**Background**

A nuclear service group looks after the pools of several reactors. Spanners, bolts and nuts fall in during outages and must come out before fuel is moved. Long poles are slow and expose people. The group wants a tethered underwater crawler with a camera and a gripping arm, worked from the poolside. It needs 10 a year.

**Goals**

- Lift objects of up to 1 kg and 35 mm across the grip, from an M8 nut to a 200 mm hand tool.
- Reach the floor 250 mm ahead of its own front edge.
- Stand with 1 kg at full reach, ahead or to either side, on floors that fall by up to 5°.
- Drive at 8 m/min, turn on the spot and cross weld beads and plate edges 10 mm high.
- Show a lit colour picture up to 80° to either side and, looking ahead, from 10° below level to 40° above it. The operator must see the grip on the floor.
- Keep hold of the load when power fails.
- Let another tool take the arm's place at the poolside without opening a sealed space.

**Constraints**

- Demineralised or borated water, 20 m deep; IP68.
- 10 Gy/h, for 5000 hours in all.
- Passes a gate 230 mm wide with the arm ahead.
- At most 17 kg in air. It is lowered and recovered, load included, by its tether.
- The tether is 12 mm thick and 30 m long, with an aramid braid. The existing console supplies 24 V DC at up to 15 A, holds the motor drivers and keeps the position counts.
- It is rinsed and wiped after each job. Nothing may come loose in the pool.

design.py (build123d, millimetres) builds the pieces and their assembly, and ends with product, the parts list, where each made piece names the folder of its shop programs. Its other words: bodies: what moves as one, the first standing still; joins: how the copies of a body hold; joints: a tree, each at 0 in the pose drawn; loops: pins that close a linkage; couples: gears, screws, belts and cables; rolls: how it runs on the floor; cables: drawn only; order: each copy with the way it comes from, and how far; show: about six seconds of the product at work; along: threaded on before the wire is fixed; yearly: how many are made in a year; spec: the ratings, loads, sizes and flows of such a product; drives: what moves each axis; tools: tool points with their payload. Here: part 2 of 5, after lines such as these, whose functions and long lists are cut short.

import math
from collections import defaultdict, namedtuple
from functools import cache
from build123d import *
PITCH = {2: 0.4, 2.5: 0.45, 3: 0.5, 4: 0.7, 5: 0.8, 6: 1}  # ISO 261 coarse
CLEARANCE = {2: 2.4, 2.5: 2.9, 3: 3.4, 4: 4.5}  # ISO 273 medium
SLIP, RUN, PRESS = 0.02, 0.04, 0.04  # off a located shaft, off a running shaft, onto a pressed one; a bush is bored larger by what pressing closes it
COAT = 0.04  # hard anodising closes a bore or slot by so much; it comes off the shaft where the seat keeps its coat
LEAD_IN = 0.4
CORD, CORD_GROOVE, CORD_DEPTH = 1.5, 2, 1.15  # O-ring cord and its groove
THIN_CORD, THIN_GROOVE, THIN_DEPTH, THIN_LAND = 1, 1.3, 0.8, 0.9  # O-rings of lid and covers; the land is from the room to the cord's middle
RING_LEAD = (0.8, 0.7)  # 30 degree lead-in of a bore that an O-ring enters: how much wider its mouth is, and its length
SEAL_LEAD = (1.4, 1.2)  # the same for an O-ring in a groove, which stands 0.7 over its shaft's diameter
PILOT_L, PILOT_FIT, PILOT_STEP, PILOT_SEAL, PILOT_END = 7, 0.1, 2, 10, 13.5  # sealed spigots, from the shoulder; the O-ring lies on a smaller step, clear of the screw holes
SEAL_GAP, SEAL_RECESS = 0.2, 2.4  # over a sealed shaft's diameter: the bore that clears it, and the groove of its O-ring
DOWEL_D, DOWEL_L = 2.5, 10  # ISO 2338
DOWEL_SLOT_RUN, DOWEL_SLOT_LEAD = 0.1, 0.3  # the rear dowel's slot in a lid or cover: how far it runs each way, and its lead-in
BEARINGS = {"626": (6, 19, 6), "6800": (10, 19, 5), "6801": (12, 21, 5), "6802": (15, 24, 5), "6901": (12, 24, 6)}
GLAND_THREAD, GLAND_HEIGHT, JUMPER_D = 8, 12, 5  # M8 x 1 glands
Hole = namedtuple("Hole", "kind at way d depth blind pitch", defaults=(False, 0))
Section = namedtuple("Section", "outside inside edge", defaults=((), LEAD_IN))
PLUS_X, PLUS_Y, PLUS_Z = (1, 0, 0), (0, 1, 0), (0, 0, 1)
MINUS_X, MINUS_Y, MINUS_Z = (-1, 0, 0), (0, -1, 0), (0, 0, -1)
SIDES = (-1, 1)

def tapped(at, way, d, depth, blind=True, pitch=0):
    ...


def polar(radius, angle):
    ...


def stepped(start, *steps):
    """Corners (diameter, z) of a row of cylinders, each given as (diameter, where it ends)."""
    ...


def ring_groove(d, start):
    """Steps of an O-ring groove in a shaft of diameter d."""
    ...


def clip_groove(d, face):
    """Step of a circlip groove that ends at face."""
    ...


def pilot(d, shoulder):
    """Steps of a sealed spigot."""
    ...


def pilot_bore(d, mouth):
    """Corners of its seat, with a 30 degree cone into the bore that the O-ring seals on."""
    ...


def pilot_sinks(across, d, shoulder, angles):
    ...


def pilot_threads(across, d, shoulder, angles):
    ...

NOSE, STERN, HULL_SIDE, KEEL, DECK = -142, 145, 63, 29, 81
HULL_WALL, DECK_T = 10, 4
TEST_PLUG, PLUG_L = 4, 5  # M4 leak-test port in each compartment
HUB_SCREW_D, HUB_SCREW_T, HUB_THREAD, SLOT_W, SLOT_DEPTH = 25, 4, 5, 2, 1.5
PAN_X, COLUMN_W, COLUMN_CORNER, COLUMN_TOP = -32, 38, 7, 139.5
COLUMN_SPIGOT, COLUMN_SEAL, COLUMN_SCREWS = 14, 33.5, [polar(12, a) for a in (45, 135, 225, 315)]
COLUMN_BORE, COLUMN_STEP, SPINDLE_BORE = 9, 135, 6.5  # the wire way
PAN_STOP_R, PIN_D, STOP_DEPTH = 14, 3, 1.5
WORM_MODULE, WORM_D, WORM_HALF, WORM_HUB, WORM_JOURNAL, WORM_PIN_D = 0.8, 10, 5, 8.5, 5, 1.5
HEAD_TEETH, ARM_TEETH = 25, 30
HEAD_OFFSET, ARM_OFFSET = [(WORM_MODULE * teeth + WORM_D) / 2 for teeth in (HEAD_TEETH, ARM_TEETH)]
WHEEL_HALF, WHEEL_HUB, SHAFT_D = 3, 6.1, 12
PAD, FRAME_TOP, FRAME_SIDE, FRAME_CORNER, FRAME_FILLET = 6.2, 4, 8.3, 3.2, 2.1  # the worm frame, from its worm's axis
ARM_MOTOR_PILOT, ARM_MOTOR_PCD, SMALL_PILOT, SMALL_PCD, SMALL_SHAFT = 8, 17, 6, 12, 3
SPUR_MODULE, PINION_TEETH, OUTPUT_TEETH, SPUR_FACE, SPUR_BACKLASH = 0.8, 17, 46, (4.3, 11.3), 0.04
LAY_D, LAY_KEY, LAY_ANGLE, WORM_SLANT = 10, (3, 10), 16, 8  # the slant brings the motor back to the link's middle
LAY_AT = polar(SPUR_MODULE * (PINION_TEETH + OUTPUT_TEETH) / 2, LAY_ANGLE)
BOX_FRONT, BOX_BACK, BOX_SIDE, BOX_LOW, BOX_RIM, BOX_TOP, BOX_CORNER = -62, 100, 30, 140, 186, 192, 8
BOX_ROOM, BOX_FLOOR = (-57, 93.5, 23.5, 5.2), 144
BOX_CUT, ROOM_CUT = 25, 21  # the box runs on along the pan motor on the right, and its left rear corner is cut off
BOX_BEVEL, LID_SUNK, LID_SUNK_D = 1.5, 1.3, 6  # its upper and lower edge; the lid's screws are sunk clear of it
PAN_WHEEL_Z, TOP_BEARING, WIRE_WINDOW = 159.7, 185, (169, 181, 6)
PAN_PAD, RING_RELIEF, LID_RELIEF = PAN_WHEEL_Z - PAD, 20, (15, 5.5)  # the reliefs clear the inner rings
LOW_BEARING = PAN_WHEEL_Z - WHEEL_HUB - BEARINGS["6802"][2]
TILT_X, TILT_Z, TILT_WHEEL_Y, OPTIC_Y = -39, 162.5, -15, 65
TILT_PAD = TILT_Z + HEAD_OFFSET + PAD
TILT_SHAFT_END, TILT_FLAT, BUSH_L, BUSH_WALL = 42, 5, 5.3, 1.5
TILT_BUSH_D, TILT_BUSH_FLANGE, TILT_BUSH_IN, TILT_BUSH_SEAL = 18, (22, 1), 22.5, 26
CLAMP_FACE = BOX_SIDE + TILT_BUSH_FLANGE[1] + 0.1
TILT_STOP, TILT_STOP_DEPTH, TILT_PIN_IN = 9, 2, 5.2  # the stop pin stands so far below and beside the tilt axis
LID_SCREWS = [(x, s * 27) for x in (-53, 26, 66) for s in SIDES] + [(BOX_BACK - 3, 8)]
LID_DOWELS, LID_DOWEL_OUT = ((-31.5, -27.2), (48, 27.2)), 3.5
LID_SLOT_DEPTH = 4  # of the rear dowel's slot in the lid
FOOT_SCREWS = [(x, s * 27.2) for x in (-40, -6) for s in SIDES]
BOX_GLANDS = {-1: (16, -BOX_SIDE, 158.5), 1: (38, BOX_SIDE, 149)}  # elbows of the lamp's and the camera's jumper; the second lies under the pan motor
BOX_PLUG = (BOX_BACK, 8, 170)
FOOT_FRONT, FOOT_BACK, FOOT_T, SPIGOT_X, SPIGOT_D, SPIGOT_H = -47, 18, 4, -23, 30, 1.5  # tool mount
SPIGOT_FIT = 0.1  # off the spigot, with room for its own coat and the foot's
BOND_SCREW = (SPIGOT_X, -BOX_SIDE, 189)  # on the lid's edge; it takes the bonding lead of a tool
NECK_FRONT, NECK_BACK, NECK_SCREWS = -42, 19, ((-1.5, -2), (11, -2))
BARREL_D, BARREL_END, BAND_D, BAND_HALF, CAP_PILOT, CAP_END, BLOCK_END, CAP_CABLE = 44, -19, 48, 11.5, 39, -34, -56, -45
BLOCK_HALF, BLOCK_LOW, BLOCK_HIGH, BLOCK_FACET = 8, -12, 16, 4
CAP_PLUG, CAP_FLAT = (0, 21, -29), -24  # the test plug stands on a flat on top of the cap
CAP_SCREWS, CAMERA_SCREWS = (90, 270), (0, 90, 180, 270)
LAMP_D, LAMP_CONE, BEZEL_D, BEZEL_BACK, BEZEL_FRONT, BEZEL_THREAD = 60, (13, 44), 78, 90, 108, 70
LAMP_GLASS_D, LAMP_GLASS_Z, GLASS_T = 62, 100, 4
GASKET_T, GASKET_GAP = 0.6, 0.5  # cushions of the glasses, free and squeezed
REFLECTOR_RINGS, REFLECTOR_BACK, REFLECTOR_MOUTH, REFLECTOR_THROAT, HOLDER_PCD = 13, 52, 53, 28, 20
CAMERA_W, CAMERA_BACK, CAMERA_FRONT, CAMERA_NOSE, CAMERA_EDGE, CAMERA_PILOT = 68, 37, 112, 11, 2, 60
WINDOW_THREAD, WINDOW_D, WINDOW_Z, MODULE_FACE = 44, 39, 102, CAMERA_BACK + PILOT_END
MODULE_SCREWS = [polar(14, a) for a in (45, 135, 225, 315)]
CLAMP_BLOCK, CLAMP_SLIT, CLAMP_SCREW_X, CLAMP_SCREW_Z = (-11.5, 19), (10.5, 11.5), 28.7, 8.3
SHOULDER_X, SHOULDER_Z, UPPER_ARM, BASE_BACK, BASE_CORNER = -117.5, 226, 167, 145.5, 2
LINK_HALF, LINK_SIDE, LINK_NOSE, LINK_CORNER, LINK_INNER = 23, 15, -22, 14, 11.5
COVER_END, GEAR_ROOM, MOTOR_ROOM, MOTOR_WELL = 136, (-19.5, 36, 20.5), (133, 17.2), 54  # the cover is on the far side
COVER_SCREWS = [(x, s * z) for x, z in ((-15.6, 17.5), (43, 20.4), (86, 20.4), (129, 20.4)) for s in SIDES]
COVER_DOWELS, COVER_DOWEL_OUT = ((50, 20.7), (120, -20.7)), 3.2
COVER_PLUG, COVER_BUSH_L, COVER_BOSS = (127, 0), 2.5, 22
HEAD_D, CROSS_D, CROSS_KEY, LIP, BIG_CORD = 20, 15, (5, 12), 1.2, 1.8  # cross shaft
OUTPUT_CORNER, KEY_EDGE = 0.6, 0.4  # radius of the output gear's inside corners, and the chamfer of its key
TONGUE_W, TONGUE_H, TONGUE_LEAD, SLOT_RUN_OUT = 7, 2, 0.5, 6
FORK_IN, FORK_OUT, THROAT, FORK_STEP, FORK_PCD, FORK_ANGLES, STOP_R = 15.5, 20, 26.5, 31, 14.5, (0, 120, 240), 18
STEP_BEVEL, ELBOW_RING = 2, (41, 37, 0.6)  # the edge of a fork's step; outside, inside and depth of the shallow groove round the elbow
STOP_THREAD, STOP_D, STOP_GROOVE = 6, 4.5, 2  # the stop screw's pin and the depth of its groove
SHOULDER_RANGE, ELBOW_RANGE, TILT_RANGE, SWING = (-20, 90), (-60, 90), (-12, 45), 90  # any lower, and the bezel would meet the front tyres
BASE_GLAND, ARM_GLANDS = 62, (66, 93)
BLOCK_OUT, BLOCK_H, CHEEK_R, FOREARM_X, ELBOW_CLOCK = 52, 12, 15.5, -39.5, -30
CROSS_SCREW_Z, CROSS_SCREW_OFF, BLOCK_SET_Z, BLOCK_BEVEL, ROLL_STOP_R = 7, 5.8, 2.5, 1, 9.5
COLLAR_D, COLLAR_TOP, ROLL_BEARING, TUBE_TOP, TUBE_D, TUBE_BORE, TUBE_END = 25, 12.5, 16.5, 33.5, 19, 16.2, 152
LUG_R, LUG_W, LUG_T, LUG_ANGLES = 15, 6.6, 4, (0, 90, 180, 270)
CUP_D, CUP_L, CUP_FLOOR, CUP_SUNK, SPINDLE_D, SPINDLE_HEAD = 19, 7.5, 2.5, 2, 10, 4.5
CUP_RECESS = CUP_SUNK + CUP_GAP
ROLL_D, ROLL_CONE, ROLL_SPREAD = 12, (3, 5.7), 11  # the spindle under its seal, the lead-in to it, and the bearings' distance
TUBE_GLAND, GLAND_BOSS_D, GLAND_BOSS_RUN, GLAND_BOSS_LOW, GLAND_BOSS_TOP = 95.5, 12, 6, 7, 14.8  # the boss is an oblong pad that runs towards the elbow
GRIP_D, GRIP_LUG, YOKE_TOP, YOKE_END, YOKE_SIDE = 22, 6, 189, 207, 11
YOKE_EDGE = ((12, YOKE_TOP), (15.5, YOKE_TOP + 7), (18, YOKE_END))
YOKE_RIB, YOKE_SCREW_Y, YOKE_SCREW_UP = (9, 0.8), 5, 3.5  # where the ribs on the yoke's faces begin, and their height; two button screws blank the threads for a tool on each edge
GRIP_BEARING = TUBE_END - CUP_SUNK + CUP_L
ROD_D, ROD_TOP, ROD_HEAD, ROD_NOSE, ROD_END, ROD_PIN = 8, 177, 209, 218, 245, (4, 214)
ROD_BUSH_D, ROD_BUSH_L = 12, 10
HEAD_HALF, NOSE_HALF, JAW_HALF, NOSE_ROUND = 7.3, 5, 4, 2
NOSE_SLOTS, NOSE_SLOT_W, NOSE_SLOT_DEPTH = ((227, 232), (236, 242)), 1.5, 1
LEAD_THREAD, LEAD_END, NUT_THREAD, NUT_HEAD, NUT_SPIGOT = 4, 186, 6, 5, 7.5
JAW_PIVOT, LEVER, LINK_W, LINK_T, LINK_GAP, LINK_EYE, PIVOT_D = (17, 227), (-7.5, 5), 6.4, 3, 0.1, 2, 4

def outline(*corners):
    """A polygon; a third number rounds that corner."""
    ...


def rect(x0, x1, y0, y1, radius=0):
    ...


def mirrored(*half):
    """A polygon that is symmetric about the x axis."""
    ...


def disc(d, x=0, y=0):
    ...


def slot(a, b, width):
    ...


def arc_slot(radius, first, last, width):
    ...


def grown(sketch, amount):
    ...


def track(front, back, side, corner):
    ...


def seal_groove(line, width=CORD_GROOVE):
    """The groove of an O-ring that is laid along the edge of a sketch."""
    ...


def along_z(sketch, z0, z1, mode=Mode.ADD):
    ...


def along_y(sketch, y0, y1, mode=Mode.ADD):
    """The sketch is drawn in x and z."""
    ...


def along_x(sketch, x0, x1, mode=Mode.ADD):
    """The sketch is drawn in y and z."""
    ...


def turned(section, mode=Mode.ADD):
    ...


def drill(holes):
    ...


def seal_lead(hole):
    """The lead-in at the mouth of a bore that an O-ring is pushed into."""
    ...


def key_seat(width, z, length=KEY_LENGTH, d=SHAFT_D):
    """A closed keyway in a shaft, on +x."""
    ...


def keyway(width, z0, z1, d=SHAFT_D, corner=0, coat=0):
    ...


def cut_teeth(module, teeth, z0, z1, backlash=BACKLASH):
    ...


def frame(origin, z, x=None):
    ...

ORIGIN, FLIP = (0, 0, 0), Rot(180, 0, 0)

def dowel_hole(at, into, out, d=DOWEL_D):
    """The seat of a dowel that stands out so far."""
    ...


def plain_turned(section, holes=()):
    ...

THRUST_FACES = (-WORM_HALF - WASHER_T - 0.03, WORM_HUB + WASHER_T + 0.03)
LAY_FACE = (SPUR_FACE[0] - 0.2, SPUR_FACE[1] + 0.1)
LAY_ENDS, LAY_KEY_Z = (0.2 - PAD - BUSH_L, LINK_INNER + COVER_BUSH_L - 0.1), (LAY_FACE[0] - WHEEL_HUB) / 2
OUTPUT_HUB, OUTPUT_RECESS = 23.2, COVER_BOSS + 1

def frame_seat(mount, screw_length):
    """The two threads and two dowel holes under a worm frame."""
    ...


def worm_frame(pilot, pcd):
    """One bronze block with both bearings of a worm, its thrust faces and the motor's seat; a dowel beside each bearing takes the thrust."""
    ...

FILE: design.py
@cache
def make_arm_worm_frame():
    """The wheel may stand on either side, over one of two straps."""
    strap = -WHEEL_HALF - 0.3
    with BuildPart() as block:
        worm_frame(ARM_MOTOR_PILOT, ARM_MOTOR_PCD)
        along_z(track(*THRUST_FACES, WORM_D / 2 + 0.2, FRAME_FILLET), -PAD, strap, Mode.SUBTRACT)
        along_z(rect(*THRUST_FACES, -ARM_OFFSET, ARM_OFFSET), strap, FRAME_TOP, Mode.SUBTRACT)
        for s in SIDES:
            along_z(disc(WORM_MODULE * (ARM_TEETH + 4), 0, s * ARM_OFFSET), strap, FRAME_TOP, Mode.SUBTRACT)
    return block.part


def lay_section(stock=0, across=SPUR_MODULE * (PINION_TEETH + 2)):
    journal = LAY_D - RUN + stock
    return Section(stepped(LAY_ENDS[0], (journal, LAY_FACE[0]), (across, LAY_FACE[1]), (journal, LAY_ENDS[1])), edge=0.3 + stock / 2)


@cache
def make_lay_shaft():
    """Carries the worm wheel; its pinion turns the output gear."""
    with BuildPart() as shaft:
        cut_teeth(SPUR_MODULE, PINION_TEETH, *LAY_FACE, SPUR_BACKLASH)
        turned(lay_section(across=LAY_D + 1))
        key_seat(LAY_KEY[0], LAY_KEY_Z, LAY_KEY[1], LAY_D)
    return shaft.part


OUTPUT_DISH = [(OUTPUT_RECESS, WHEEL_HUB, OUTPUT_CORNER), (OUTPUT_RECESS, SPUR_FACE[1])]


def output_section(stock=0):
    return Section([(OUTPUT_HUB, -WHEEL_HUB), (OUTPUT_HUB, SPUR_FACE[0], OUTPUT_CORNER), *stepped(SPUR_FACE[0], (SPUR_MODULE * (OUTPUT_TEETH + 2), SPUR_FACE[1]))],
                   [(CROSS_D + 0.6, -WHEEL_HUB), *stepped(0.3 + stock / 2 - WHEEL_HUB, (CROSS_D - stock, WHEEL_HUB)), *OUTPUT_DISH], 0)


@cache
def make_output_gear():
    """Keyed on the cross shaft against its shoulder, a slip fit set with retaining compound, so that the hub is free of hoop stress. Only the rim,
    which reaches round the cover's boss, is case-hardened; the hub, between the two bushes, stays tough and bears 120 MPa over the keyway at 20 N m."""
    with BuildPart() as wheel:
        cut_teeth(SPUR_MODULE, OUTPUT_TEETH, *SPUR_FACE, SPUR_BACKLASH)
        along_z(disc(OUTPUT_HUB), -WHEEL_HUB, SPUR_FACE[0])
        fillet(wheel.edges().filter_by(GeomType.CIRCLE).sort_by_distance((0, 0, SPUR_FACE[0]))[0], OUTPUT_CORNER)
        turned(Section(OUTPUT_DISH, edge=0), Mode.SUBTRACT)
        drill([Hole("bore", (0, 0, -WHEEL_HUB), PLUS_Z, CROSS_D, 2 * WHEEL_HUB)])
        keyway(CROSS_KEY[0], -WHEEL_HUB, WHEEL_HUB, CROSS_D, OUTPUT_CORNER)
    return wheel.part


TILT_BUSH_END = BOX_SIDE + TILT_BUSH_FLANGE[1]
TILT_BORE = SHAFT_D + PRESS + RUN  # pressed in, it leaves the shaft 0.08 of play, and 0.06 in warm water
TILT_BUSH = Section(stepped(TILT_BUSH_IN, *ring_groove(TILT_BUSH_D + PRESS, TILT_BUSH_SEAL), (TILT_BUSH_D + PRESS, BOX_SIDE), (TILT_BUSH_FLANGE[0], TILT_BUSH_END)),
                    [(TILT_BORE + SEAL_LEAD[0], TILT_BUSH_IN), *stepped(TILT_BUSH_IN + SEAL_LEAD[1], (TILT_BORE, TILT_BUSH_END))], 0.3)


@cache
def make_tilt_bush():
    """Stands in the water and insulates the shaft from the box; it has an O-ring of its own, and the pressure seats its flange."""
    return plain_turned(TILT_BUSH)


def bush_section(bore, length=BUSH_L):
    return Section(stepped(0, (bore + 2 * BUSH_WALL + PRESS, length)), stepped(0, (bore + PRESS, length)), 0.3)


@cache
def make_bush(bore, length=BUSH_L):
    return plain_turned(bush_section(bore, length))


# ================================================================ column and head
SPINDLE_TOP = TOP_BEARING + 4.8
PAN_CLIP, SPINDLE_NECK = PAN_WHEEL_Z + WHEEL_HALF, SHAFT_D - 0.3  # the tolerance ring passes the neck freely
PAN_SEAL, PAN_D = BOX_LOW + 3, BEARINGS["6802"][0]
COLUMN_FOOT = DECK - DECK_T + 0.5
COLUMN = Section(
    [*stepped(COLUMN_FOOT, (COLUMN_SPIGOT - SLIP, DECK), (50, COLUMN_TOP), (PAN_D, PAN_WHEEL_Z - WHEEL_HUB - RING_LEAD[1])), (PAN_D - RING_LEAD[0], PAN_WHEEL_Z - WHEEL_HUB),
     *stepped(PAN_WHEEL_Z - WHEEL_HUB, (SHAFT_D - RUN, PAN_CLIP), clip_groove(SHAFT_D, PAN_CLIP + 1.1), (SHAFT_D - RUN, PAN_CLIP + 2.8)),
     *stepped(PAN_CLIP + 3.8, (SPINDLE_NECK, TOP_BEARING), (SPINDLE_D, SPINDLE_TOP))],
    stepped(COLUMN_FOOT, (COLUMN_BORE, COLUMN_STEP), (SPINDLE_BORE, SPINDLE_TOP)))
COLUMN_HOLES = [*[tapped((x, y, DECK), PLUS_Z, 4, 9.2) for x, y in COLUMN_SCREWS], Hole("ream", (-PAN_STOP_R, 0, COLUMN_TOP), MINUS_Z, PIN_D, 6.4, True)]


def wire_window():
    low, high, width = WIRE_WINDOW
    return slot((0, low + width / 2), (0, high - width / 2), width)


@cache
def make_column():
    """A square post that ends in the hollow spindle on which the head turns. Its window faces right, so that the tilt motor never passes the leads."""
    with BuildPart() as column:
        turned(COLUMN)
        along_z(disc(60) - rect(-COLUMN_W / 2, COLUMN_W / 2, -COLUMN_W / 2, COLUMN_W / 2, COLUMN_CORNER), DECK, COLUMN_TOP, Mode.SUBTRACT)
        along_y(wire_window(), 0, SHAFT_D / 2, Mode.SUBTRACT)
        drill(COLUMN_HOLES)
    return column.part


def cut_plan(front, back, side, corner, cut):
    return outline((front, -side, corner), (back - cut, -side, corner), (back, cut - side, corner), (back, side, corner), (front, side, corner))


def box_plan():
    return cut_plan(BOX_FRONT, BOX_BACK, BOX_SIDE, BOX_CORNER, BOX_CUT)


def box_room(front=BOX_ROOM[0]):
    return cut_plan(front, *BOX_ROOM[1:], ROOM_CUT)


def head_seal_line():
    return grown(box_room(), THIN_LAND)


def stop_groove(radius, first, last, pin=PIN_D):
    """An arc groove whose ends meet the pin just past the given angles."""
    return arc_slot(radius, first, last, pin + 0.6)


def tilt_stop_groove(side):
    level = 45 * side - 90
    return Pos(TILT_X, TILT_Z) * stop_groove(math.hypot(TILT_STOP, TILT_STOP), level - TILT_RANGE[1], level - TILT_RANGE[0], PIN_D - 0.3)


PAN_PAD_ENDS, HEAD_FRAME_SCREW = (-20, 28), 14
PAN_MOUNT, TILT_MOUNT = Pos(0, HEAD_OFFSET, PAN_WHEEL_Z), Pos(TILT_X, TILT_WHEEL_Y, TILT_Z + HEAD_OFFSET) * FLIP
PAN_FRAME_SEAT = frame_seat(PAN_MOUNT, HEAD_FRAME_SCREW)
TILT_SEATS = [Hole("ream", (TILT_X, s * BOX_SIDE, TILT_Z), (0, -s, 0), TILT_BUSH_D, BOX_SIDE - BOX_ROOM[2]) for s in SIDES]
BOX_PORTS = [*[tapped(BOX_GLANDS[s], (0, -s, 0), GLAND_THREAD, BOX_SIDE - BOX_ROOM[2], False, 1) for s in SIDES],
             tapped(BOX_PLUG, MINUS_X, TEST_PLUG, BOX_BACK - BOX_ROOM[1], False)]
BOX_HOLES = [
    Hole("bore", (0, 0, PAN_PAD), MINUS_Z, BEARINGS["6802"][1], PAN_PAD - LOW_BEARING, True),
    Hole("ream", (0, 0, BOX_LOW), PLUS_Z, PAN_D + SEAL_GAP, LOW_BEARING - 0.5 - BOX_LOW),
    *[dowel_hole((x, y, BOX_RIM), MINUS_Z, LID_DOWEL_OUT) for x, y in LID_DOWELS],
    *TILT_SEATS,
    *[tapped((x, y, BOX_RIM), MINUS_Z, 2.5, 6.8) for x, y in LID_SCREWS],
    *[tapped((x, y, BOX_RIM), MINUS_Z, 3, 7) for x, y in FOOT_SCREWS],
    *BOX_PORTS,
]


@cache
def make_head_box():
    with BuildPart() as box:
        along_z(box_plan(), BOX_LOW, BOX_RIM)
        chamfer(box.edges().group_by(Axis.Z)[0], BOX_BEVEL)
        along_z(box_room(), PAN_PAD, BOX_RIM, Mode.SUBTRACT)
        along_z(track(BOX_ROOM[0], PAN_PAD_ENDS[0], *BOX_ROOM[2:]), BOX_FLOOR, PAN_PAD, Mode.SUBTRACT)
        along_z(box_room(front=PAN_PAD_ENDS[1]), BOX_FLOOR, PAN_PAD, Mode.SUBTRACT)
        along_z(disc(RING_RELIEF), LOW_BEARING - 0.5, LOW_BEARING, Mode.SUBTRACT)
        along_z(stop_groove(PAN_STOP_R, 180 - SWING, 180 + SWING), BOX_LOW, BOX_LOW + STOP_DEPTH, Mode.SUBTRACT)
        along_z(disc(PAN_D + SEAL_RECESS), PAN_SEAL, PAN_SEAL + CORD_GROOVE, Mode.SUBTRACT)  # the O-ring slides on the column's polished spindle
        for s in SIDES:
            along_y(tilt_stop_groove(s), *sorted((s * BOX_SIDE, s * (BOX_SIDE - TILT_STOP_DEPTH))), Mode.SUBTRACT)
        drill(BOX_HOLES + PAN_FRAME_SEAT)
        drill([seal_lead(seat) for seat in TILT_SEATS])
    return box.part


LID_RECESSES = [Hole("drill", (x, y, BOX_TOP), MINUS_Z, LID_SUNK_D, LID_SUNK, True) for x, y in LID_SCREWS]
LID_HOLES = [
    Hole("bore", (0, 0, BOX_RIM), PLUS_Z, BEARINGS["6800"][1] - 0.02, TOP_BEARING + BEARINGS["6800"][2] - BOX_RIM, True),  # N7
    *frame_seat(TILT_MOUNT, HEAD_FRAME_SCREW),
    dowel_hole((*LID_DOWELS[0], BOX_RIM), PLUS_Z, DOWEL_L - LID_DOWEL_OUT - 0.3),
    *[Hole("sink", (x, y, BOX_TOP - LID_SUNK), MINUS_Z, 2.5, BOX_TOP - LID_SUNK - BOX_RIM) for x, y in LID_SCREWS],
    *[Hole("drill", (x, y, BOX_TOP), MINUS_Z, CLEARANCE[3], BOX_TOP - BOX_RIM) for x, y in FOOT_SCREWS],
    tapped(BOND_SCREW, PLUS_Y, 2.5, 5.7),
]


def dowel_slot(pair):
    """The front dowel places a lid or cover; the rear one only clocks it, in a slot that points at the front one."""
    front, rear = map(Vector, pair)
    reach = (rear - front).normalized() * DOWEL_SLOT_RUN
    return slot(tuple(rear - reach), tuple(rear + reach), DOWEL_D + RUN)


@cache
def make_head_lid():
    """Carries the tilt drive and the upper pan bearing below, and the tool mount's 30 mm spigot above."""
    with BuildPart() as lid:
        along_z(box_plan(), BOX_RIM, BOX_TOP)
        chamfer(lid.edges().group_by(Axis.Z)[-1], BOX_BEVEL)
        along_z(dowel_slot(LID_DOWELS), BOX_RIM, BOX_RIM + LID_SLOT_DEPTH, Mode.SUBTRACT)
        chamfer(lid.faces().sort_by(Axis.Z)[0].inner_wires().edges(), DOWEL_SLOT_LEAD)
        along_z(disc(SPIGOT_D - SPIGOT_FIT, SPIGOT_X), BOX_TOP, BOX_TOP + SPIGOT_H)
        along_z(rect(BOX_ROOM[0] + 0.2, -11, 0.2 - BOX_ROOM[2], 4, BOX_ROOM[3]), TILT_PAD, BOX_RIM)
        along_z(seal_groove(head_seal_line(), THIN_GROOVE), BOX_RIM, BOX_RIM + THIN_DEPTH, Mode.SUBTRACT)
        drill(LID_RECESSES)
        drill(LID_HOLES)
        along_z(disc(LID_RELIEF[0]), BOX_RIM, TOP_BEARING + LID_RELIEF[1], Mode.SUBTRACT)
    return lid.part


TILT_CLIPS = (-TILT_WHEEL_Y - WHEEL_HUB, -TILT_WHEEL_Y + WHEEL_HALF)  # z of the shaft points at the lamp
TILT_SEAL = (BOX_ROOM[2] + TILT_BUSH_END) / 2
TILT_SHAFT = Section(stepped(-TILT_SHAFT_END, *ring_groove(SHAFT_D - RUN, -TILT_SEAL - 1), (SHAFT_D - RUN, TILT_CLIPS[0] - 1.1), clip_groove(SHAFT_D, TILT_CLIPS[0]),
                             (SHAFT_D - RUN, TILT_CLIPS[1]), clip_groove(SHAFT_D, TILT_CLIPS[1] + 1.1),
                             *ring_groove(SHAFT_D - RUN, TILT_SEAL - 1), (SHAFT_D - RUN, TILT_SHAFT_END)))
TILT_KEY = -TILT_WHEEL_Y - 1.5


@cache
def make_tilt_shaft():
    with BuildPart() as shaft:
        turned(TILT_SHAFT)
        key_seat(3, TILT_KEY)
        for s in SIDES:
            along_y(rect(TILT_FLAT, SHAFT_D, s * (CLAMP_FACE + 1), s * TILT_SHAFT_END), -SHAFT_D, SHAFT_D, Mode.SUBTRACT)
    return shaft.part


CLAMP_REACH = OPTIC_Y - CLAMP_FACE
CLAMP_HOLES = [
    Hole("ream", (CLAMP_REACH, 0, 0), MINUS_X, SHAFT_D, CLAMP_REACH - 20),
    Hole("ream", (CLAMP_REACH, -TILT_STOP, -TILT_STOP), MINUS_X, PIN_D, TILT_PIN_IN + 0.5, True),
    tapped((CLAMP_SCREW_X, CLAMP_BLOCK[0], 0), PLUS_Y, 4, 6.5, False),
    *[Hole("drill", (CLAMP_SCREW_X, CLAMP_BLOCK[1], s * CLAMP_SCREW_Z), MINUS_Y, CLEARANCE[3], CLAMP_BLOCK[1] - CLAMP_SLIT[1]) for s in SIDES],
    *[tapped((CLAMP_SCREW_X, CLAMP_SLIT[0], s * CLAMP_SCREW_Z), MINUS_Y, 3, 8.3) for s in SIDES],
]


@cache
def make_tilt_clamp():
    """A split band for the lamp or the camera, with a block that sits on the tilt shaft."""
    with BuildPart() as clamp:
        with BuildSketch() as sketch:
            Circle(BAND_D / 2)
            add(rect(0, CLAMP_REACH, *CLAMP_BLOCK))
            fillet([v for v in sketch.vertices() if 0 < v.X < BAND_D / 2 - 0.1], 4.5)
            Circle(BARREL_D / 2, mode=Mode.SUBTRACT)
            add(rect(0, CLAMP_REACH, *CLAMP_SLIT), mode=Mode.SUBTRACT)
        extrude(amount=BAND_HALF, both=True)
        drill(CLAMP_HOLES)
    return clamp.part


# ================================================================ lamp and camera
def gasket(outside, inside):
    """Drawn at its free thickness; the threaded ring over it is turned until it is squeezed to the gap."""
    with BuildPart() as sheet:
        along_z(disc(outside) - disc(inside), 0, GASKET_T)
    return sheet.part


def glass_seat(d, z):
    """Steps of the recess for a glass disc and for the O-ring round its rim."""
    return (d + 0.2, z + GLASS_T - CORD_GROOVE), (d + 2.4, z + GLASS_T - 0.5)


CAP_PORT, BARREL_BORE = pilot_bore(CAP_PILOT, BARREL_END), CAP_PILOT - PILOT_STEP
CAP_JOINT, CAMERA_JOINT = (BARREL_D, CAP_PILOT, BARREL_END, CAP_SCREWS), (CAMERA_W, CAMERA_PILOT, CAMERA_BACK, CAMERA_SCREWS)
BARREL_HOLES, HOUSING_HOLES = pilot_sinks(*CAP_JOINT), pilot_sinks(*CAMERA_JOINT)
LAMP_RIM, BEZEL_SEAT, BEZEL_LIP, BEZEL_STEP, WINDOW_LIP = LAMP_GLASS_Z + GLASS_T - 0.5, LAMP_GLASS_Z + GLASS_T + GASKET_GAP, 59, 65, 35
LAMP_BODY = Section(
    [*stepped(BARREL_END, (BARREL_D - SLIP, LAMP_CONE[0])), *stepped(LAMP_CONE[1], (LAMP_D, BEZEL_BACK + 1), (BEZEL_THREAD, LAMP_RIM))],
    [*CAP_PORT, (BARREL_BORE, LAMP_CONE[0]), *stepped(LAMP_CONE[1] + 2, (55, LAMP_GLASS_Z - 1.2), (58, LAMP_GLASS_Z), *glass_seat(LAMP_GLASS_D, LAMP_GLASS_Z))])
BEZEL = Section(
    [(BEZEL_D - 3, BEZEL_BACK), (BEZEL_D, BEZEL_BACK + 1.5), (BEZEL_D, BEZEL_FRONT - 1.5), (BEZEL_D - 3, BEZEL_FRONT)],
    [*stepped(BEZEL_BACK, (BEZEL_THREAD, LAMP_GLASS_Z + 1), (BEZEL_THREAD + 0.5, BEZEL_SEAT), (BEZEL_LIP, BEZEL_SEAT + 1)),
     *stepped(BEZEL_SEAT + 1.5, (BEZEL_STEP, BEZEL_FRONT - 1)), (68, BEZEL_FRONT)], 0.8)
REFLECTOR_FLOOR = REFLECTOR_BACK + 4


def reflector_rings():
    """A flood reflector: each ring is a short cone and a land."""
    corners, rise = [], (LAMP_GLASS_Z - REFLECTOR_FLOOR) / REFLECTOR_RINGS
    for k in range(REFLECTOR_RINGS):
        d = round(math.sqrt(REFLECTOR_THROAT**2 + (REFLECTOR_MOUTH**2 - REFLECTOR_THROAT**2) * k / (REFLECTOR_RINGS - 1)), 1)
        corners += [(d, REFLECTOR_FLOOR + rise * k + (1.2 if k else 0)), (d, REFLECTOR_FLOOR + rise * (k + 1))]
    return corners

REFLECTOR = Section(
    [(34, REFLECTOR_BACK), *stepped(LAMP_GLASS_Z - 14, (54.8, LAMP_GLASS_Z - 1.2), (57.8, LAMP_GLASS_Z))],
    [*stepped(REFLECTOR_BACK, (13, REFLECTOR_FLOOR)), *reflector_rings()], 0)
REFLECTOR_HOLES = [tapped((s * HOLDER_PCD / 2, 0, REFLECTOR_BACK), PLUS_Z, 2.5, REFLECTOR_FLOOR - REFLECTOR_BACK, False) for s in SIDES]
END_CAP = Section(stepped(BLOCK_END, (BARREL_D - 1, BARREL_END), *pilot(CAP_PILOT, BARREL_END)), edge=0.6)
CAP_HOLES = [
    Hole("drill", (0, 0, BARREL_END + PILOT_END), MINUS_Z, 12, BARREL_END + PILOT_END - CAP_CABLE + 5, True),
    tapped((0, BLOCK_HIGH, CAP_CABLE), MINUS_Y, GLAND_THREAD, 12, False, 1),
    Hole("drill", CAP_PLUG, MINUS_Y, TEST_PLUG - PITCH[TEST_PLUG], CAP_PLUG[1] - 4),
    tapped(CAP_PLUG, MINUS_Y, TEST_PLUG, PLUG_L + 1.2),
    *pilot_threads(*CAP_JOINT),
]


@cache
def make_lamp_body():
    return plain_turned(LAMP_BODY, BARREL_HOLES)


@cache
def make_bezel():
    return plain_turned(BEZEL)


@cache
def make_lamp_gasket():  # cushions the glass under the bezel
    return gasket(BEZEL_THREAD - 0.5, BEZEL_LIP)


@cache
def make_reflector():
    return plain_turned(REFLECTOR, REFLECTOR_HOLES)


@cache
def make_end_cap():
    """Closes lamp or camera; its two screws stand in line with the gland in its tail block, which seals and grips the jumper."""
    half = [(BLOCK_HALF - BLOCK_FACET, BLOCK_LOW), (BLOCK_HALF, BLOCK_LOW + BLOCK_FACET), (BLOCK_HALF, BLOCK_HIGH)]
    with BuildPart() as cap:
        turned(END_CAP)
        along_z(disc(BARREL_D + 2) - outline(*half, *[(-x, y) for x, y in reversed(half)]), BLOCK_END, CAP_END, Mode.SUBTRACT)
        along_z(rect(-BLOCK_HALF, BLOCK_HALF, CAP_PLUG[1], BARREL_D), CAP_END, CAP_FLAT, Mode.SUBTRACT)
        along_x(outline((BLOCK_LOW + 6, BLOCK_END), (BLOCK_HIGH, BLOCK_END + 4.5), (BLOCK_HIGH, BLOCK_END)), -BLOCK_HALF, BLOCK_HALF, Mode.SUBTRACT)
        drill(CAP_HOLES)
    return cap.part


WINDOW_RING_Z = WINDOW_Z + GLASS_T + GASKET_GAP
CAMERA_BORE = Section(
    stepped(CAMERA_BACK, (95, CAMERA_FRONT)),
    [(CAMERA_PILOT + 2 * LEAD_IN, CAMERA_BACK), (CAMERA_PILOT, CAMERA_BACK + LEAD_IN), *pilot_bore(CAMERA_PILOT, CAMERA_BACK)[1:], (CAMERA_PILOT - PILOT_STEP, WINDOW_Z - 6),
     *stepped(WINDOW_Z - 6, (33, WINDOW_Z), *glass_seat(WINDOW_D, WINDOW_Z), (WINDOW_THREAD + 0.4, WINDOW_RING_Z + 1), (WINDOW_THREAD, CAMERA_FRONT))], 0)
CAMERA_TAIL = Section(
    stepped(BARREL_END, (BARREL_D - SLIP, CAMERA_BACK - 4), (66, CAMERA_BACK), *pilot(CAMERA_PILOT, CAMERA_BACK)),
    [*CAP_PORT, (BARREL_BORE, MODULE_FACE - 4), *stepped(MODULE_FACE - 4, (18, MODULE_FACE))], 0.5)
# One jig drills the tail for the module, the housing and the cap, so that all three stand upright together
CAMERA_TAIL_HOLES = [*[Hole("drill", (x, y, MODULE_FACE), MINUS_Z, CLEARANCE[3], 4) for x, y in MODULE_SCREWS], *pilot_threads(*CAMERA_JOINT), *BARREL_HOLES]
WINDOW_RING = Section(stepped(WINDOW_RING_Z, (WINDOW_THREAD, CAMERA_FRONT)), [(WINDOW_LIP, WINDOW_RING_Z), (WINDOW_LIP, WINDOW_RING_Z + 2), (40.5, CAMERA_FRONT)], 0.5)


def camera_square(half=CAMERA_W / 2):
    corner = half - CAMERA_EDGE
    return mirrored((-half, corner), (-corner, half), (corner, half), (half, corner))


@cache
def make_camera_housing():
    half, flat = CAMERA_W / 2, CAMERA_W / 2 - CAMERA_NOSE
    with BuildPart() as housing:
        turned(CAMERA_BORE)
        along_z(camera_square(), CAMERA_BACK, CAMERA_FRONT, Mode.INTERSECT)
        nose = outline((-half, CAMERA_BACK), (half, CAMERA_BACK), (half, CAMERA_FRONT - CAMERA_NOSE),
                       (flat, CAMERA_FRONT), (-flat, CAMERA_FRONT), (-half, CAMERA_FRONT - CAMERA_NOSE))
        along_x(nose, -half, half, Mode.INTERSECT)
        along_y(nose, -half, half, Mode.INTERSECT)
        drill(HOUSING_HOLES)
    return housing.part


@cache
def make_camera_tail():
    return plain_turned(CAMERA_TAIL, CAMERA_TAIL_HOLES)


@cache
def make_window_gasket():  # cushions the glass under its ring
    return gasket(WINDOW_THREAD - 0.5, WINDOW_LIP)


@cache
def make_window_ring():
    with BuildPart() as ring:
        turned(WINDOW_RING)
        along_z(rect(-WINDOW_THREAD, WINDOW_THREAD, -SLOT_W / 2, SLOT_W / 2), CAMERA_FRONT - SLOT_DEPTH, CAMERA_FRONT, Mode.SUBTRACT)  # for a blade key
    return ring.part


# ================================================================ arm links
NECK_LOW = BOX_TOP + FOOT_T - SHOULDER_Z
FOOT_HOLES = [
    Hole("bore", (SPIGOT_X, 0, 0), PLUS_Z, SPIGOT_D, FOOT_T),
    *[Hole("drill", (x, y, 0), PLUS_Z, CLEARANCE[3], FOOT_T) for x, y in FOOT_SCREWS],
    *[Hole("sink", (x, y, 0), PLUS_Z, 4, FOOT_T) for x, y in NECK_SCREWS],
]


@cache
def make_arm_foot():
    with BuildPart() as foot:
        along_z(rect(FOOT_FRONT, FOOT_BACK, -BOX_SIDE - 0.5, BOX_SIDE + 0.5, 4), 0, FOOT_T)
        drill(FOOT_HOLES)
    return foot.part


def link_plan(back, corner=0):
    return mirrored((LINK_NOSE, LINK_HALF, LINK_CORNER), (back, LINK_HALF, corner))


def link_room():
    (front, step, wide), (back, narrow) = GEAR_ROOM, MOTOR_ROOM
    return mirrored((front, wide, -front), (step - 3, wide, 4), (step + 3, narrow, 4), (back, narrow, 4))


def link_seal_line():
    return grown(link_room(), THIN_LAND)


def lay_centre(worm_side):
    """The middle of a link's worm wheel. worm_side is 1 where the worm lies over it and -1 where it lies under it."""
    along, across = polar(1, WORM_SLANT)
    return frame((LAY_AT[0], 0, -worm_side * LAY_AT[1]), (0, -worm_side, 0), (along, 0, -worm_side * across))


def link_mount(worm_side):
    return lay_centre(worm_side) * Pos(0, ARM_OFFSET, 0) * Rot(90 + 90 * worm_side, 0, 0)


LINK_FRAME_SCREW = 16


def link_holes(worm_side):
    return [
        Hole("bore", (0, -PAD, 0), MINUS_Y, HEAD_D + 2 * BUSH_WALL, LINK_SIDE - LIP - PAD, True),
        Hole("drill", (0, -LINK_SIDE, 0), PLUS_Y, HEAD_D + SEAL_GAP, LIP),
        Hole("bore", (LAY_AT[0], -PAD, -worm_side * LAY_AT[1]), MINUS_Y, LAY_D + 2 * BUSH_WALL, BUSH_L, True),
        *frame_seat(link_mount(worm_side), LINK_FRAME_SCREW),
        *[tapped((x, LINK_INNER, z), MINUS_Y, 2, 5.2) for x, z in COVER_SCREWS],
        *[dowel_hole((x, LINK_INNER, z), MINUS_Y, COVER_DOWEL_OUT) for x, z in COVER_DOWELS],
    ]


def hollow_link(travel):
    """The room for the drive, the cover's rebate and the stop groove."""
    along_y(rect(LINK_NOSE, COVER_END, -LINK_HALF, LINK_HALF), LINK_INNER, LINK_SIDE, Mode.SUBTRACT)
    along_y(link_room(), -PAD, LINK_INNER, Mode.SUBTRACT)
    along_y(track(MOTOR_WELL, *MOTOR_ROOM, 4), -LINK_INNER, -PAD, Mode.SUBTRACT)
    along_y(stop_groove(STOP_R, 180 - travel[1], 180 - travel[0], STOP_D), -LINK_SIDE, STOP_GROOVE - LINK_SIDE, Mode.SUBTRACT)


def fork_holes(way, clock):
    """Three screws into the cross shaft's head, one into its far end, and the stop screw."""
    cheek = FORK_OUT - FORK_IN
    return [
        *[Hole("sink", (way + x, -FORK_OUT, z), PLUS_Y, 3, cheek) for x, z in [polar(FORK_PCD / 2, clock + a) for a in FORK_ANGLES]],
        Hole("sink", (way, FORK_OUT, 0), MINUS_Y, 4, cheek),
        tapped((way - STOP_R, -FORK_OUT, 0), PLUS_Y, STOP_THREAD, cheek, False),
    ]


def fork_slots(x, clock):
    """A slot inside each cheek, open at the rim: it centres the fork on the cross shaft's tongue and takes the torque. The screws only keep it there."""
    for s in SIDES:
        y = s * (FORK_IN + TONGUE_H - SLOT_RUN_OUT)
        cut = slot((-TONGUE_D[s] / 2, y), (THROAT, y), 2 * SLOT_RUN_OUT)
        extrude(Pos(x, 0, 0) * Rot(0, -clock, 0) * cut, amount=TONGUE_W / 2, both=True, mode=Mode.SUBTRACT)


def bevel_steps(link, x):
    chamfer([edge for edge in link.edges().filter_by(Axis.Z) if math.dist((edge.center().X, abs(edge.center().Y)), (x, FORK_OUT)) < 0.01], STEP_BEVEL)


LINK_WALL = LINK_HALF - MOTOR_ROOM[1]
BASE_HOLES = [
    *link_holes(-1),
    tapped((BASE_GLAND, 0, LINK_HALF), MINUS_Z, GLAND_THREAD, LINK_WALL, False, 1),
    tapped((BASE_BACK, 0, 0), MINUS_X, GLAND_THREAD, 7, True, 1),
    Hole("drill", (BASE_BACK, 0, 0), MINUS_X, GLAND_THREAD - 1, BASE_BACK - MOTOR_ROOM[0]),
    *[tapped((x - SHOULDER_X, y, NECK_LOW), PLUS_Z, 4, 9.1) for x, y in NECK_SCREWS],
]
UPPER_ARM_HOLES = [
    *link_holes(1),
    *[tapped((x, 0, -LINK_HALF), PLUS_Z, GLAND_THREAD, LINK_WALL, False, 1) for x in ARM_GLANDS],
    *fork_holes(UPPER_ARM, 0),
]


@cache
def make_arm_base():
    with BuildPart() as base:
        along_y(link_plan(BASE_BACK, BASE_CORNER), -LINK_SIDE, LINK_SIDE)
        along_z(rect(NECK_FRONT - SHOULDER_X, NECK_BACK - SHOULDER_X, -LINK_SIDE + 0.5, LINK_INNER - 0.5, 12), NECK_LOW, -LINK_HALF)
        hollow_link(SHOULDER_RANGE)
        drill(BASE_HOLES)
    return base.part


@cache
def make_upper_arm():
    with BuildPart() as arm:
        along_y(link_plan(UPPER_ARM), -LINK_SIDE, LINK_SIDE)
        along_y(rect(UPPER_ARM - FORK_STEP, UPPER_ARM, -LINK_HALF, LINK_HALF) + disc(2 * LINK_HALF, UPPER_ARM), -FORK_OUT, FORK_OUT)
        along_z(rect(UPPER_ARM - THROAT, UPPER_ARM + 40, -FORK_IN, FORK_IN, 0), -LINK_HALF, LINK_HALF, Mode.SUBTRACT)
        bevel_steps(arm, UPPER_ARM - FORK_STEP)
        fork_slots(UPPER_ARM, 0)
        hollow_link(ELBOW_RANGE)
        along_y(disc(ELBOW_RING[0]) - disc(ELBOW_RING[1]), -LINK_SIDE, ELBOW_RING[2] - LINK_SIDE, Mode.SUBTRACT)
        drill(UPPER_ARM_HOLES)
    return arm.part


def cover_holes(worm_side):
    dowel_x, dowel_z = COVER_DOWELS[0]
    return [
        Hole("bore", (0, PAD, 0), PLUS_Y, CROSS_D + 2 * BUSH_WALL, LINK_SIDE - LIP - PAD, True),
        Hole("drill", (0, LINK_SIDE, 0), MINUS_Y, CROSS_D + SEAL_GAP, LIP),
        Hole("bore", (LAY_AT[0], LINK_INNER, -worm_side * LAY_AT[1]), PLUS_Y, LAY_D + 2 * BUSH_WALL, COVER_BUSH_L, True),
        Hole("ream", (dowel_x, LINK_INNER, dowel_z), PLUS_Y, DOWEL_D, LINK_SIDE - LINK_INNER),
        *[Hole("sink", (x, LINK_SIDE, z), MINUS_Y, 2, LINK_SIDE - LINK_INNER) for x, z in COVER_SCREWS],
        tapped((COVER_PLUG[0], LINK_SIDE, COVER_PLUG[1]), MINUS_Y, TEST_PLUG, PLUG_L, False),
    ]


@cache
def make_link_cover(worm_side):
    """Its bush seats and dowel holes are cut in one set-up."""
    with BuildPart() as cover:
        along_y(link_plan(COVER_END - 0.2) - dowel_slot(COVER_DOWELS), LINK_INNER, LINK_SIDE)
        chamfer(cover.faces().sort_by(Axis.Y)[0].inner_wires().edges(), DOWEL_SLOT_LEAD)
        along_y(disc(COVER_BOSS), PAD, LINK_INNER)
        along_y(disc(2 * TEST_PLUG, *COVER_PLUG), LINK_SIDE - PLUG_L, LINK_INNER)
        along_y(seal_groove(link_seal_line(), THIN_GROOVE), LINK_INNER, LINK_INNER + THIN_DEPTH, Mode.SUBTRACT)
        drill(cover_holes(worm_side))
    return cover.part


STOP_SHANK, STOP_SLOT = FORK_OUT - FORK_IN, 1.2
STOP_SCREW = Section(stepped(0, (STOP_THREAD, STOP_SHANK), (STOP_D, FORK_OUT - LINK_SIDE + STOP_GROOVE - 0.2)), edge=0.3)


@cache
def make_stop_screw():
    """Set flush in a fork's cheek; once it is out, the fork slides off the link."""
    with BuildPart() as screw:
        turned(STOP_SCREW)
        along_z(rect(-STOP_THREAD, STOP_THREAD, -STOP_SLOT / 2, STOP_SLOT / 2), 0, STOP_SLOT, Mode.SUBTRACT)
    return screw.part


CROSS_END, CROSS_EDGE = FORK_IN - COAT / 2 - RUN, 0.6  # it slides into the fork
CROSS_TIP = CROSS_END + TONGUE_H
TONGUE_D = {s: d - RUN - 2 * CROSS_EDGE for s, d in zip(SIDES, (HEAD_D, CROSS_D))}
CROSS_SHAFT = Section([*stepped(-CROSS_TIP, (TONGUE_D[-1], -CROSS_END)),
                       *stepped(1 - CROSS_END, (HEAD_D - RUN, -WHEEL_HUB), (CROSS_D - SLIP, WHEEL_HUB - 0.4), (CROSS_D - RUN, CROSS_END - 1)),
                       *stepped(CROSS_END, (TONGUE_D[1], CROSS_TIP))], edge=0.2)
CROSS_SHAFT_HOLES = [*[tapped((*polar(FORK_PCD / 2, a), -CROSS_END - over), PLUS_Z, 3, 6.3 + over) for a, over in zip(FORK_ANGLES, (TONGUE_H, 0, 0))],
                     tapped((0, 0, CROSS_TIP), MINUS_Z, 4, 8.6 + TONGUE_H)]


@cache
def make_cross_shaft():
    with BuildPart() as shaft:
        turned(CROSS_SHAFT)
        for s in SIDES:
            half = (TONGUE_W - COAT - RUN) / 2
            end = math.sqrt((TONGUE_D[s] / 2) ** 2 - half**2) - TONGUE_LEAD
            ahead, inward = polar(half, 30)
            tongue = mirrored((-end - ahead, half - inward), (-end, half), (end, half), (end + ahead, half - inward))
            along_z(disc(2 * HEAD_D) - tongue, *sorted((s * CROSS_END, s * CROSS_TIP)), Mode.SUBTRACT)
        key_seat(CROSS_KEY[0], 0, CROSS_KEY[1], CROSS_D)
        drill(CROSS_SHAFT_HOLES)
    return shaft.part


ROLL_SEAT = BLOCK_H - ROLL_CONE[0] + 0.5
YOKE_HOLES = [
    *fork_holes(0, ELBOW_CLOCK),
    Hole("bore", (FOREARM_X, 0, -BLOCK_H), PLUS_Z, ROLL_D, ROLL_SEAT, True),
    Hole("ream", (FOREARM_X, 0, ROLL_SEAT - BLOCK_H), PLUS_Z, SPINDLE_D, 2 * BLOCK_H - ROLL_SEAT),
    *[Hole("sink", (FOREARM_X + s * CROSS_SCREW_OFF, -LINK_SIDE, CROSS_SCREW_Z), PLUS_Y, 3, LINK_SIDE + 4) for s in SIDES],
    *[tapped((FOREARM_X + s * CROSS_SCREW_OFF, 4, CROSS_SCREW_Z), PLUS_Y, 3, 6.8) for s in SIDES],
    tapped((-BLOCK_OUT, 0, BLOCK_SET_Z), PLUS_X, 4, 8.5, False),
]


@cache
def make_elbow_yoke():
    with BuildPart() as yoke:
        along_y(rect(-BLOCK_OUT, -THROAT, -BLOCK_H, BLOCK_H), -LINK_SIDE, LINK_SIDE)
        along_y(mirrored((1 - FORK_STEP, BLOCK_H), polar(CHEEK_R, 97)) + disc(2 * CHEEK_R), -FORK_OUT, FORK_OUT)
        along_z(rect(-THROAT, 40, -FORK_IN, FORK_IN), -CHEEK_R, CHEEK_R, Mode.SUBTRACT)
        bevel_steps(yoke, 1 - FORK_STEP)
        chamfer(yoke.edges().filter_by(Axis.Z).group_by(Axis.X)[0], BLOCK_BEVEL)
        fork_slots(0, ELBOW_CLOCK)
        along_z(Pos(FOREARM_X, 0) * stop_groove(ROLL_STOP_R, 180 - SWING, 180 + SWING, 2), -BLOCK_H, STOP_DEPTH - BLOCK_H, Mode.SUBTRACT)
        drill(YOKE_HOLES)
    return yoke.part


# ================================================================ forearm and gripper; z points away from the elbow
LUGS = [polar(LUG_R, a) for a in LUG_ANGLES]
LUG_BLANK = 2 * LUG_R + LUG_W + 0.4
FLANGE_SEAL = (23, CORD_DEPTH)  # recess of the O-ring between two flanges
ROLL_SEAL, COLLAR_BORE = COLLAR_TOP + 0.9, BEARINGS["6801"][1]
ROLL_SHOULDERS = (ROLL_BEARING + BEARINGS["6801"][2], ROLL_BEARING + ROLL_SPREAD)
COLLAR = Section(
    stepped(COLLAR_TOP, (COLLAR_D, TUBE_TOP - LUG_T), (LUG_BLANK, TUBE_TOP)),
    stepped(COLLAR_TOP, (ROLL_D + SEAL_GAP, ROLL_SEAL), (ROLL_D + SEAL_RECESS, ROLL_SEAL + CORD_GROOVE), (ROLL_D + SEAL_GAP, ROLL_BEARING - 0.3), (18.5, ROLL_BEARING),
            (COLLAR_BORE, TUBE_TOP - THIN_DEPTH), (COLLAR_BORE + SEAL_RECESS, TUBE_TOP)), 0.3)
COLLAR_HOLES = [*[Hole("drill", (x, y, TUBE_TOP), MINUS_Z, CLEARANCE[2.5], LUG_T) for x, y in LUGS], Hole("ream", (ROLL_STOP_R, 0, COLLAR_TOP), PLUS_Z, 2, 2.4, True)]
TUBE = Section(
    stepped(TUBE_TOP, (LUG_BLANK, TUBE_TOP + LUG_T), (TUBE_D, TUBE_END - LUG_T), (LUG_BLANK, TUBE_END)),
    stepped(TUBE_TOP, (CUP_D + 0.1, TUBE_TOP + CUP_RECESS), (TUBE_BORE, TUBE_END - CUP_RECESS), (CUP_D + 0.1, TUBE_END)), 0.3)
TUBE_HOLES = [
    *[tapped((x, y, TUBE_TOP), PLUS_Z, 2.5, LUG_T, False) for x, y in LUGS],
    *[Hole("drill", (x, y, TUBE_END), MINUS_Z, CLEARANCE[2.5], LUG_T) for x, y in LUGS],
    Hole("drill", (-TUBE_D / 2, 0, TUBE_GLAND), PLUS_X, 6.5, 3),
]
GLAND_BOSS_HOLES = [tapped((0, 0, GLAND_BOSS_TOP), MINUS_Z, GLAND_THREAD, GLAND_BOSS_TOP - GLAND_BOSS_LOW, False, 1)]
CUP = Section(stepped(0, (CUP_D + PRESS, CUP_L)), stepped(0, (SMALL_PILOT, CUP_FLOOR), (16.8, CUP_L)), 0.3)
CUP_SET_Z = CUP_L - SPINDLE_HEAD / 2
CUP_HOLES = [*[Hole("sink", (0, s * SMALL_PCD / 2, CUP_FLOOR), MINUS_Z, 2, CUP_FLOOR) for s in SIDES], Hole("drill", (CUP_D / 2 + 0.1, 0, CUP_SET_Z), MINUS_X, 2.8, 2)]
ROLL_FACE, ROLL_SET_Z, SPINDLE_COLLAR = TUBE_TOP + CUP_SUNK, ROLL_SHOULDERS[0] + 3, 14.4
ROLL_CUP_L = ROLL_FACE - ROLL_SHOULDERS[0]
ROLL_CUP = Section(stepped(0, (CUP_D + PRESS, CUP_RECESS), (COLLAR_BORE + PRESS, ROLL_CUP_L)),
                   stepped(0, (SMALL_PILOT, CUP_FLOOR), (16.8, ROLL_FACE - ROLL_SHOULDERS[1] - BEARINGS["6800"][2]), (BEARINGS["6800"][1], ROLL_CUP_L)), 0.3)
ROLL_CUP_HOLES = [*CUP_HOLES[:2], Hole("drill", (COLLAR_BORE / 2 + 0.1, 0, ROLL_FACE - ROLL_SET_Z), MINUS_X, 2.8, 2)]
SPINDLE_END = ROLL_SHOULDERS[1] + BEARINGS["6800"][2] - 0.1
ROLL_SPINDLE = Section([
    *stepped(-BLOCK_H, (SPINDLE_D - COAT - SLIP, -CROSS_SCREW_Z - 1.5), (2 * CROSS_SCREW_OFF - 3.1, -CROSS_SCREW_Z + 1.5), (SPINDLE_D - COAT - SLIP, ROLL_CONE[0])),
    *stepped(ROLL_CONE[1], (ROLL_D - COAT - SLIP, ROLL_BEARING), (ROLL_D, ROLL_SHOULDERS[0]), (SPINDLE_COLLAR, ROLL_SHOULDERS[1] - 0.5), (12.4, ROLL_SHOULDERS[1]), (SPINDLE_D, SPINDLE_END))])
SPINDLE_FLAT = SPINDLE_D / 2 - 0.5
SPINDLE_HOLES = [Hole("ream", (0, 0, SPINDLE_END), MINUS_Z, SMALL_SHAFT, 11, True), tapped((SPINDLE_COLLAR / 2, 0, ROLL_SET_Z), MINUS_X, 2.5, 6.5, False)]
LEAD_SEAT_D, LEAD_HEAD_D = BEARINGS["626"][0], 10  # the bearing takes 530 N along its axis
LEAD_TOP, LEAD_CLIP = GRIP_BEARING - SPINDLE_HEAD, GRIP_BEARING + BEARINGS["626"][2]
LEAD_SCREW = Section(stepped(LEAD_TOP, (LEAD_HEAD_D, GRIP_BEARING), (LEAD_SEAT_D, LEAD_CLIP), clip_groove(LEAD_SEAT_D, LEAD_CLIP + 0.8), (LEAD_SEAT_D - SLIP, LEAD_CLIP + 2.5),
                             (LEAD_THREAD - 1, LEAD_CLIP + 4.5), (LEAD_THREAD, LEAD_END)))
LEAD_HOLES = [Hole("ream", (0, 0, LEAD_TOP), PLUS_Z, SMALL_SHAFT, 7, True), tapped((LEAD_HEAD_D / 2, 0, LEAD_TOP + SPINDLE_HEAD / 2), MINUS_X, 2.5, 4.3, False)]
GRIP_NUT = Section([(ROD_D - 1, ROD_TOP - NUT_HEAD), *stepped(ROD_TOP - NUT_HEAD + 1.1, (ROD_D - 0.2, ROD_TOP), (NUT_THREAD - 0.9, ROD_TOP + 1.2), (NUT_THREAD, ROD_TOP + NUT_SPIGOT))],
                   edge=0.3)
NUT_HOLES = [tapped((0, 0, ROD_TOP - NUT_HEAD), PLUS_Z, LEAD_THREAD, NUT_HEAD + NUT_SPIGOT, False)]
ROD_GUIDE = YOKE_END - ROD_BUSH_L
ROD_SEAL = ROD_GUIDE - CORD_GROOVE
ROD_BUSH = Section(stepped(0, (ROD_BUSH_D + 2 * PRESS, ROD_BUSH_L)), stepped(0, (ROD_D + 2 * PRESS + RUN, ROD_BUSH_L)), 0.3)  # pressed in, it leaves the rod 0.07 of play
PUSHROD = Section(stepped(ROD_TOP, (ROD_D - RUN, ROD_HEAD), (17, ROD_NOSE + 0.5), (14, ROD_END)))
ROD_HOLES = [tapped((0, 0, ROD_TOP), PLUS_Z, NUT_THREAD, 10, True, 0.75),
             *[tapped((s * ROD_PIN[0], -JAW_HALF, ROD_PIN[1]), PLUS_Y, 3, 2 * JAW_HALF, False) for s in SIDES]]
LEG_END = JAW_PIVOT[1] + 4
GRIPPER_BODY = Section(
    stepped(TUBE_END, (LUG_BLANK, TUBE_END + GRIP_LUG), (GRIP_D, YOKE_TOP), (46, LEG_END)),
    [*stepped(TUBE_END, (FLANGE_SEAL[0], TUBE_END + FLANGE_SEAL[1])), (CUP_D + 0.6, TUBE_END + FLANGE_SEAL[1]),
     *stepped(TUBE_END + FLANGE_SEAL[1] + RING_LEAD[1], (CUP_D, LEAD_CLIP), (17, LEAD_CLIP + 3.5), (ROD_D + SEAL_GAP, LEG_END))], 0)
LEG_IN, LEG_OUT = JAW_HALF + LINK_GAP, JAW_HALF + LINK_GAP + LINK_T
YOKE_SLANT = math.degrees(math.atan2(*[YOKE_EDGE[2][k] - YOKE_EDGE[1][k] for k in (0, 1)]))
YOKE_SCREWS = [[Rot(0, 0, turn) * Pos(YOKE_EDGE[2][0], s * YOKE_SCREW_Y, YOKE_END) * Rot(0, 90 + YOKE_SLANT, 0) * Pos(YOKE_SCREW_UP, 0, 0) for s in SIDES] for turn in (0, 180)]
TOOL_THREADS = [tapped(tuple(at.position), tuple(-at.z_axis.direction), 2.5, 5.8) for pair in YOKE_SCREWS for at in pair]
GRIPPER_HOLES = [
    Hole("bore", (0, 0, YOKE_END), MINUS_Z, ROD_BUSH_D, ROD_BUSH_L, True),
    *[tapped((x, y, TUBE_END), PLUS_Z, 2.5, GRIP_LUG, False) for x, y in LUGS],
    *[Hole("ream", (s * JAW_PIVOT[0], -LEG_OUT, JAW_PIVOT[1]), PLUS_Y, PIVOT_D, 2 * LEG_OUT) for s in SIDES],
]


def lugged_flange():
    with BuildSketch() as flange:
        Circle(COLLAR_D / 2)
        add([slot((0, 0), lug, LUG_W) for lug in LUGS])
        fillet([v for v in flange.vertices() if abs(math.hypot(v.X, v.Y) - COLLAR_D / 2) < 0.01], 2.1)
    return flange.sketch


def mill_lugs(z0, z1):
    along_z(disc(LUG_BLANK + 2) - lugged_flange(), z0, z1, Mode.SUBTRACT)


@cache
def make_roll_collar():
    """Its neck holds the O-ring and clears the spindle by 0.1. With 1 kg on the level forearm the two bearings carry 280 N each, a third
    of their static rating, and the neck moves by 0.03; at the elbow's peak they carry 550 N."""
    with BuildPart() as collar:
        turned(COLLAR)
        mill_lugs(TUBE_TOP - LUG_T, TUBE_TOP)
        drill(COLLAR_HOLES)
    return collar.part


@cache
def make_forearm_tube():
    with BuildPart() as tube:
        turned(TUBE)
        mill_lugs(TUBE_TOP, TUBE_TOP + LUG_T)
        mill_lugs(TUBE_END - LUG_T, TUBE_END)
        drill(TUBE_HOLES)
    return tube.part


@cache
def make_gland_boss():
    with BuildPart() as boss:
        along_z(slot((-GLAND_BOSS_RUN, 0), (0, 0), GLAND_BOSS_D), GLAND_BOSS_LOW, GLAND_BOSS_TOP)
        along_x(disc(TUBE_D), -TUBE_D, TUBE_D, Mode.SUBTRACT)  # saddle
        drill(GLAND_BOSS_HOLES)
    return boss.part


@cache
def make_motor_cup():
    return plain_turned(CUP, CUP_HOLES)


@cache
def make_roll_cup():
    """Carries the roll motor and the lower bearing, and holds the upper one on its seat."""
    return plain_turned(ROLL_CUP, ROLL_CUP_HOLES)


@cache
def make_rod_bush():
    """Guides and wipes the pushrod, ahead of its O-ring."""
    return plain_turned(ROD_BUSH)


@cache
def make_roll_spindle():
    with BuildPart() as spindle:
        turned(ROLL_SPINDLE)
        along_z(rect(SPINDLE_FLAT, SPINDLE_D, -SPINDLE_D, SPINDLE_D), -BLOCK_SET_Z - 3, -BLOCK_SET_Z + 3, Mode.SUBTRACT)
        drill(SPINDLE_HOLES)
    return spindle.part


@cache
def make_lead_screw():
    return plain_turned(LEAD_SCREW, LEAD_HOLES)


@cache
def make_grip_nut():
    return plain_turned(GRIP_NUT, NUT_HOLES)


@cache
def make_pushrod():
    with BuildPart() as rod:
        turned(PUSHROD)
        for half, start, corner in ((HEAD_HALF, ROD_HEAD, 0), (NOSE_HALF, ROD_NOSE, NOSE_ROUND)):
            along_z(disc(20) - track(-half, half, JAW_HALF, corner), start, ROD_END, Mode.SUBTRACT)
        for s in SIDES:
            for first, last in NOSE_SLOTS:
                along_y(slot((0, first), (0, last), NOSE_SLOT_W), *sorted((s * JAW_HALF, s * (JAW_HALF - NOSE_SLOT_DEPTH))), Mode.SUBTRACT)
        drill(ROD_HOLES)
    return rod.part
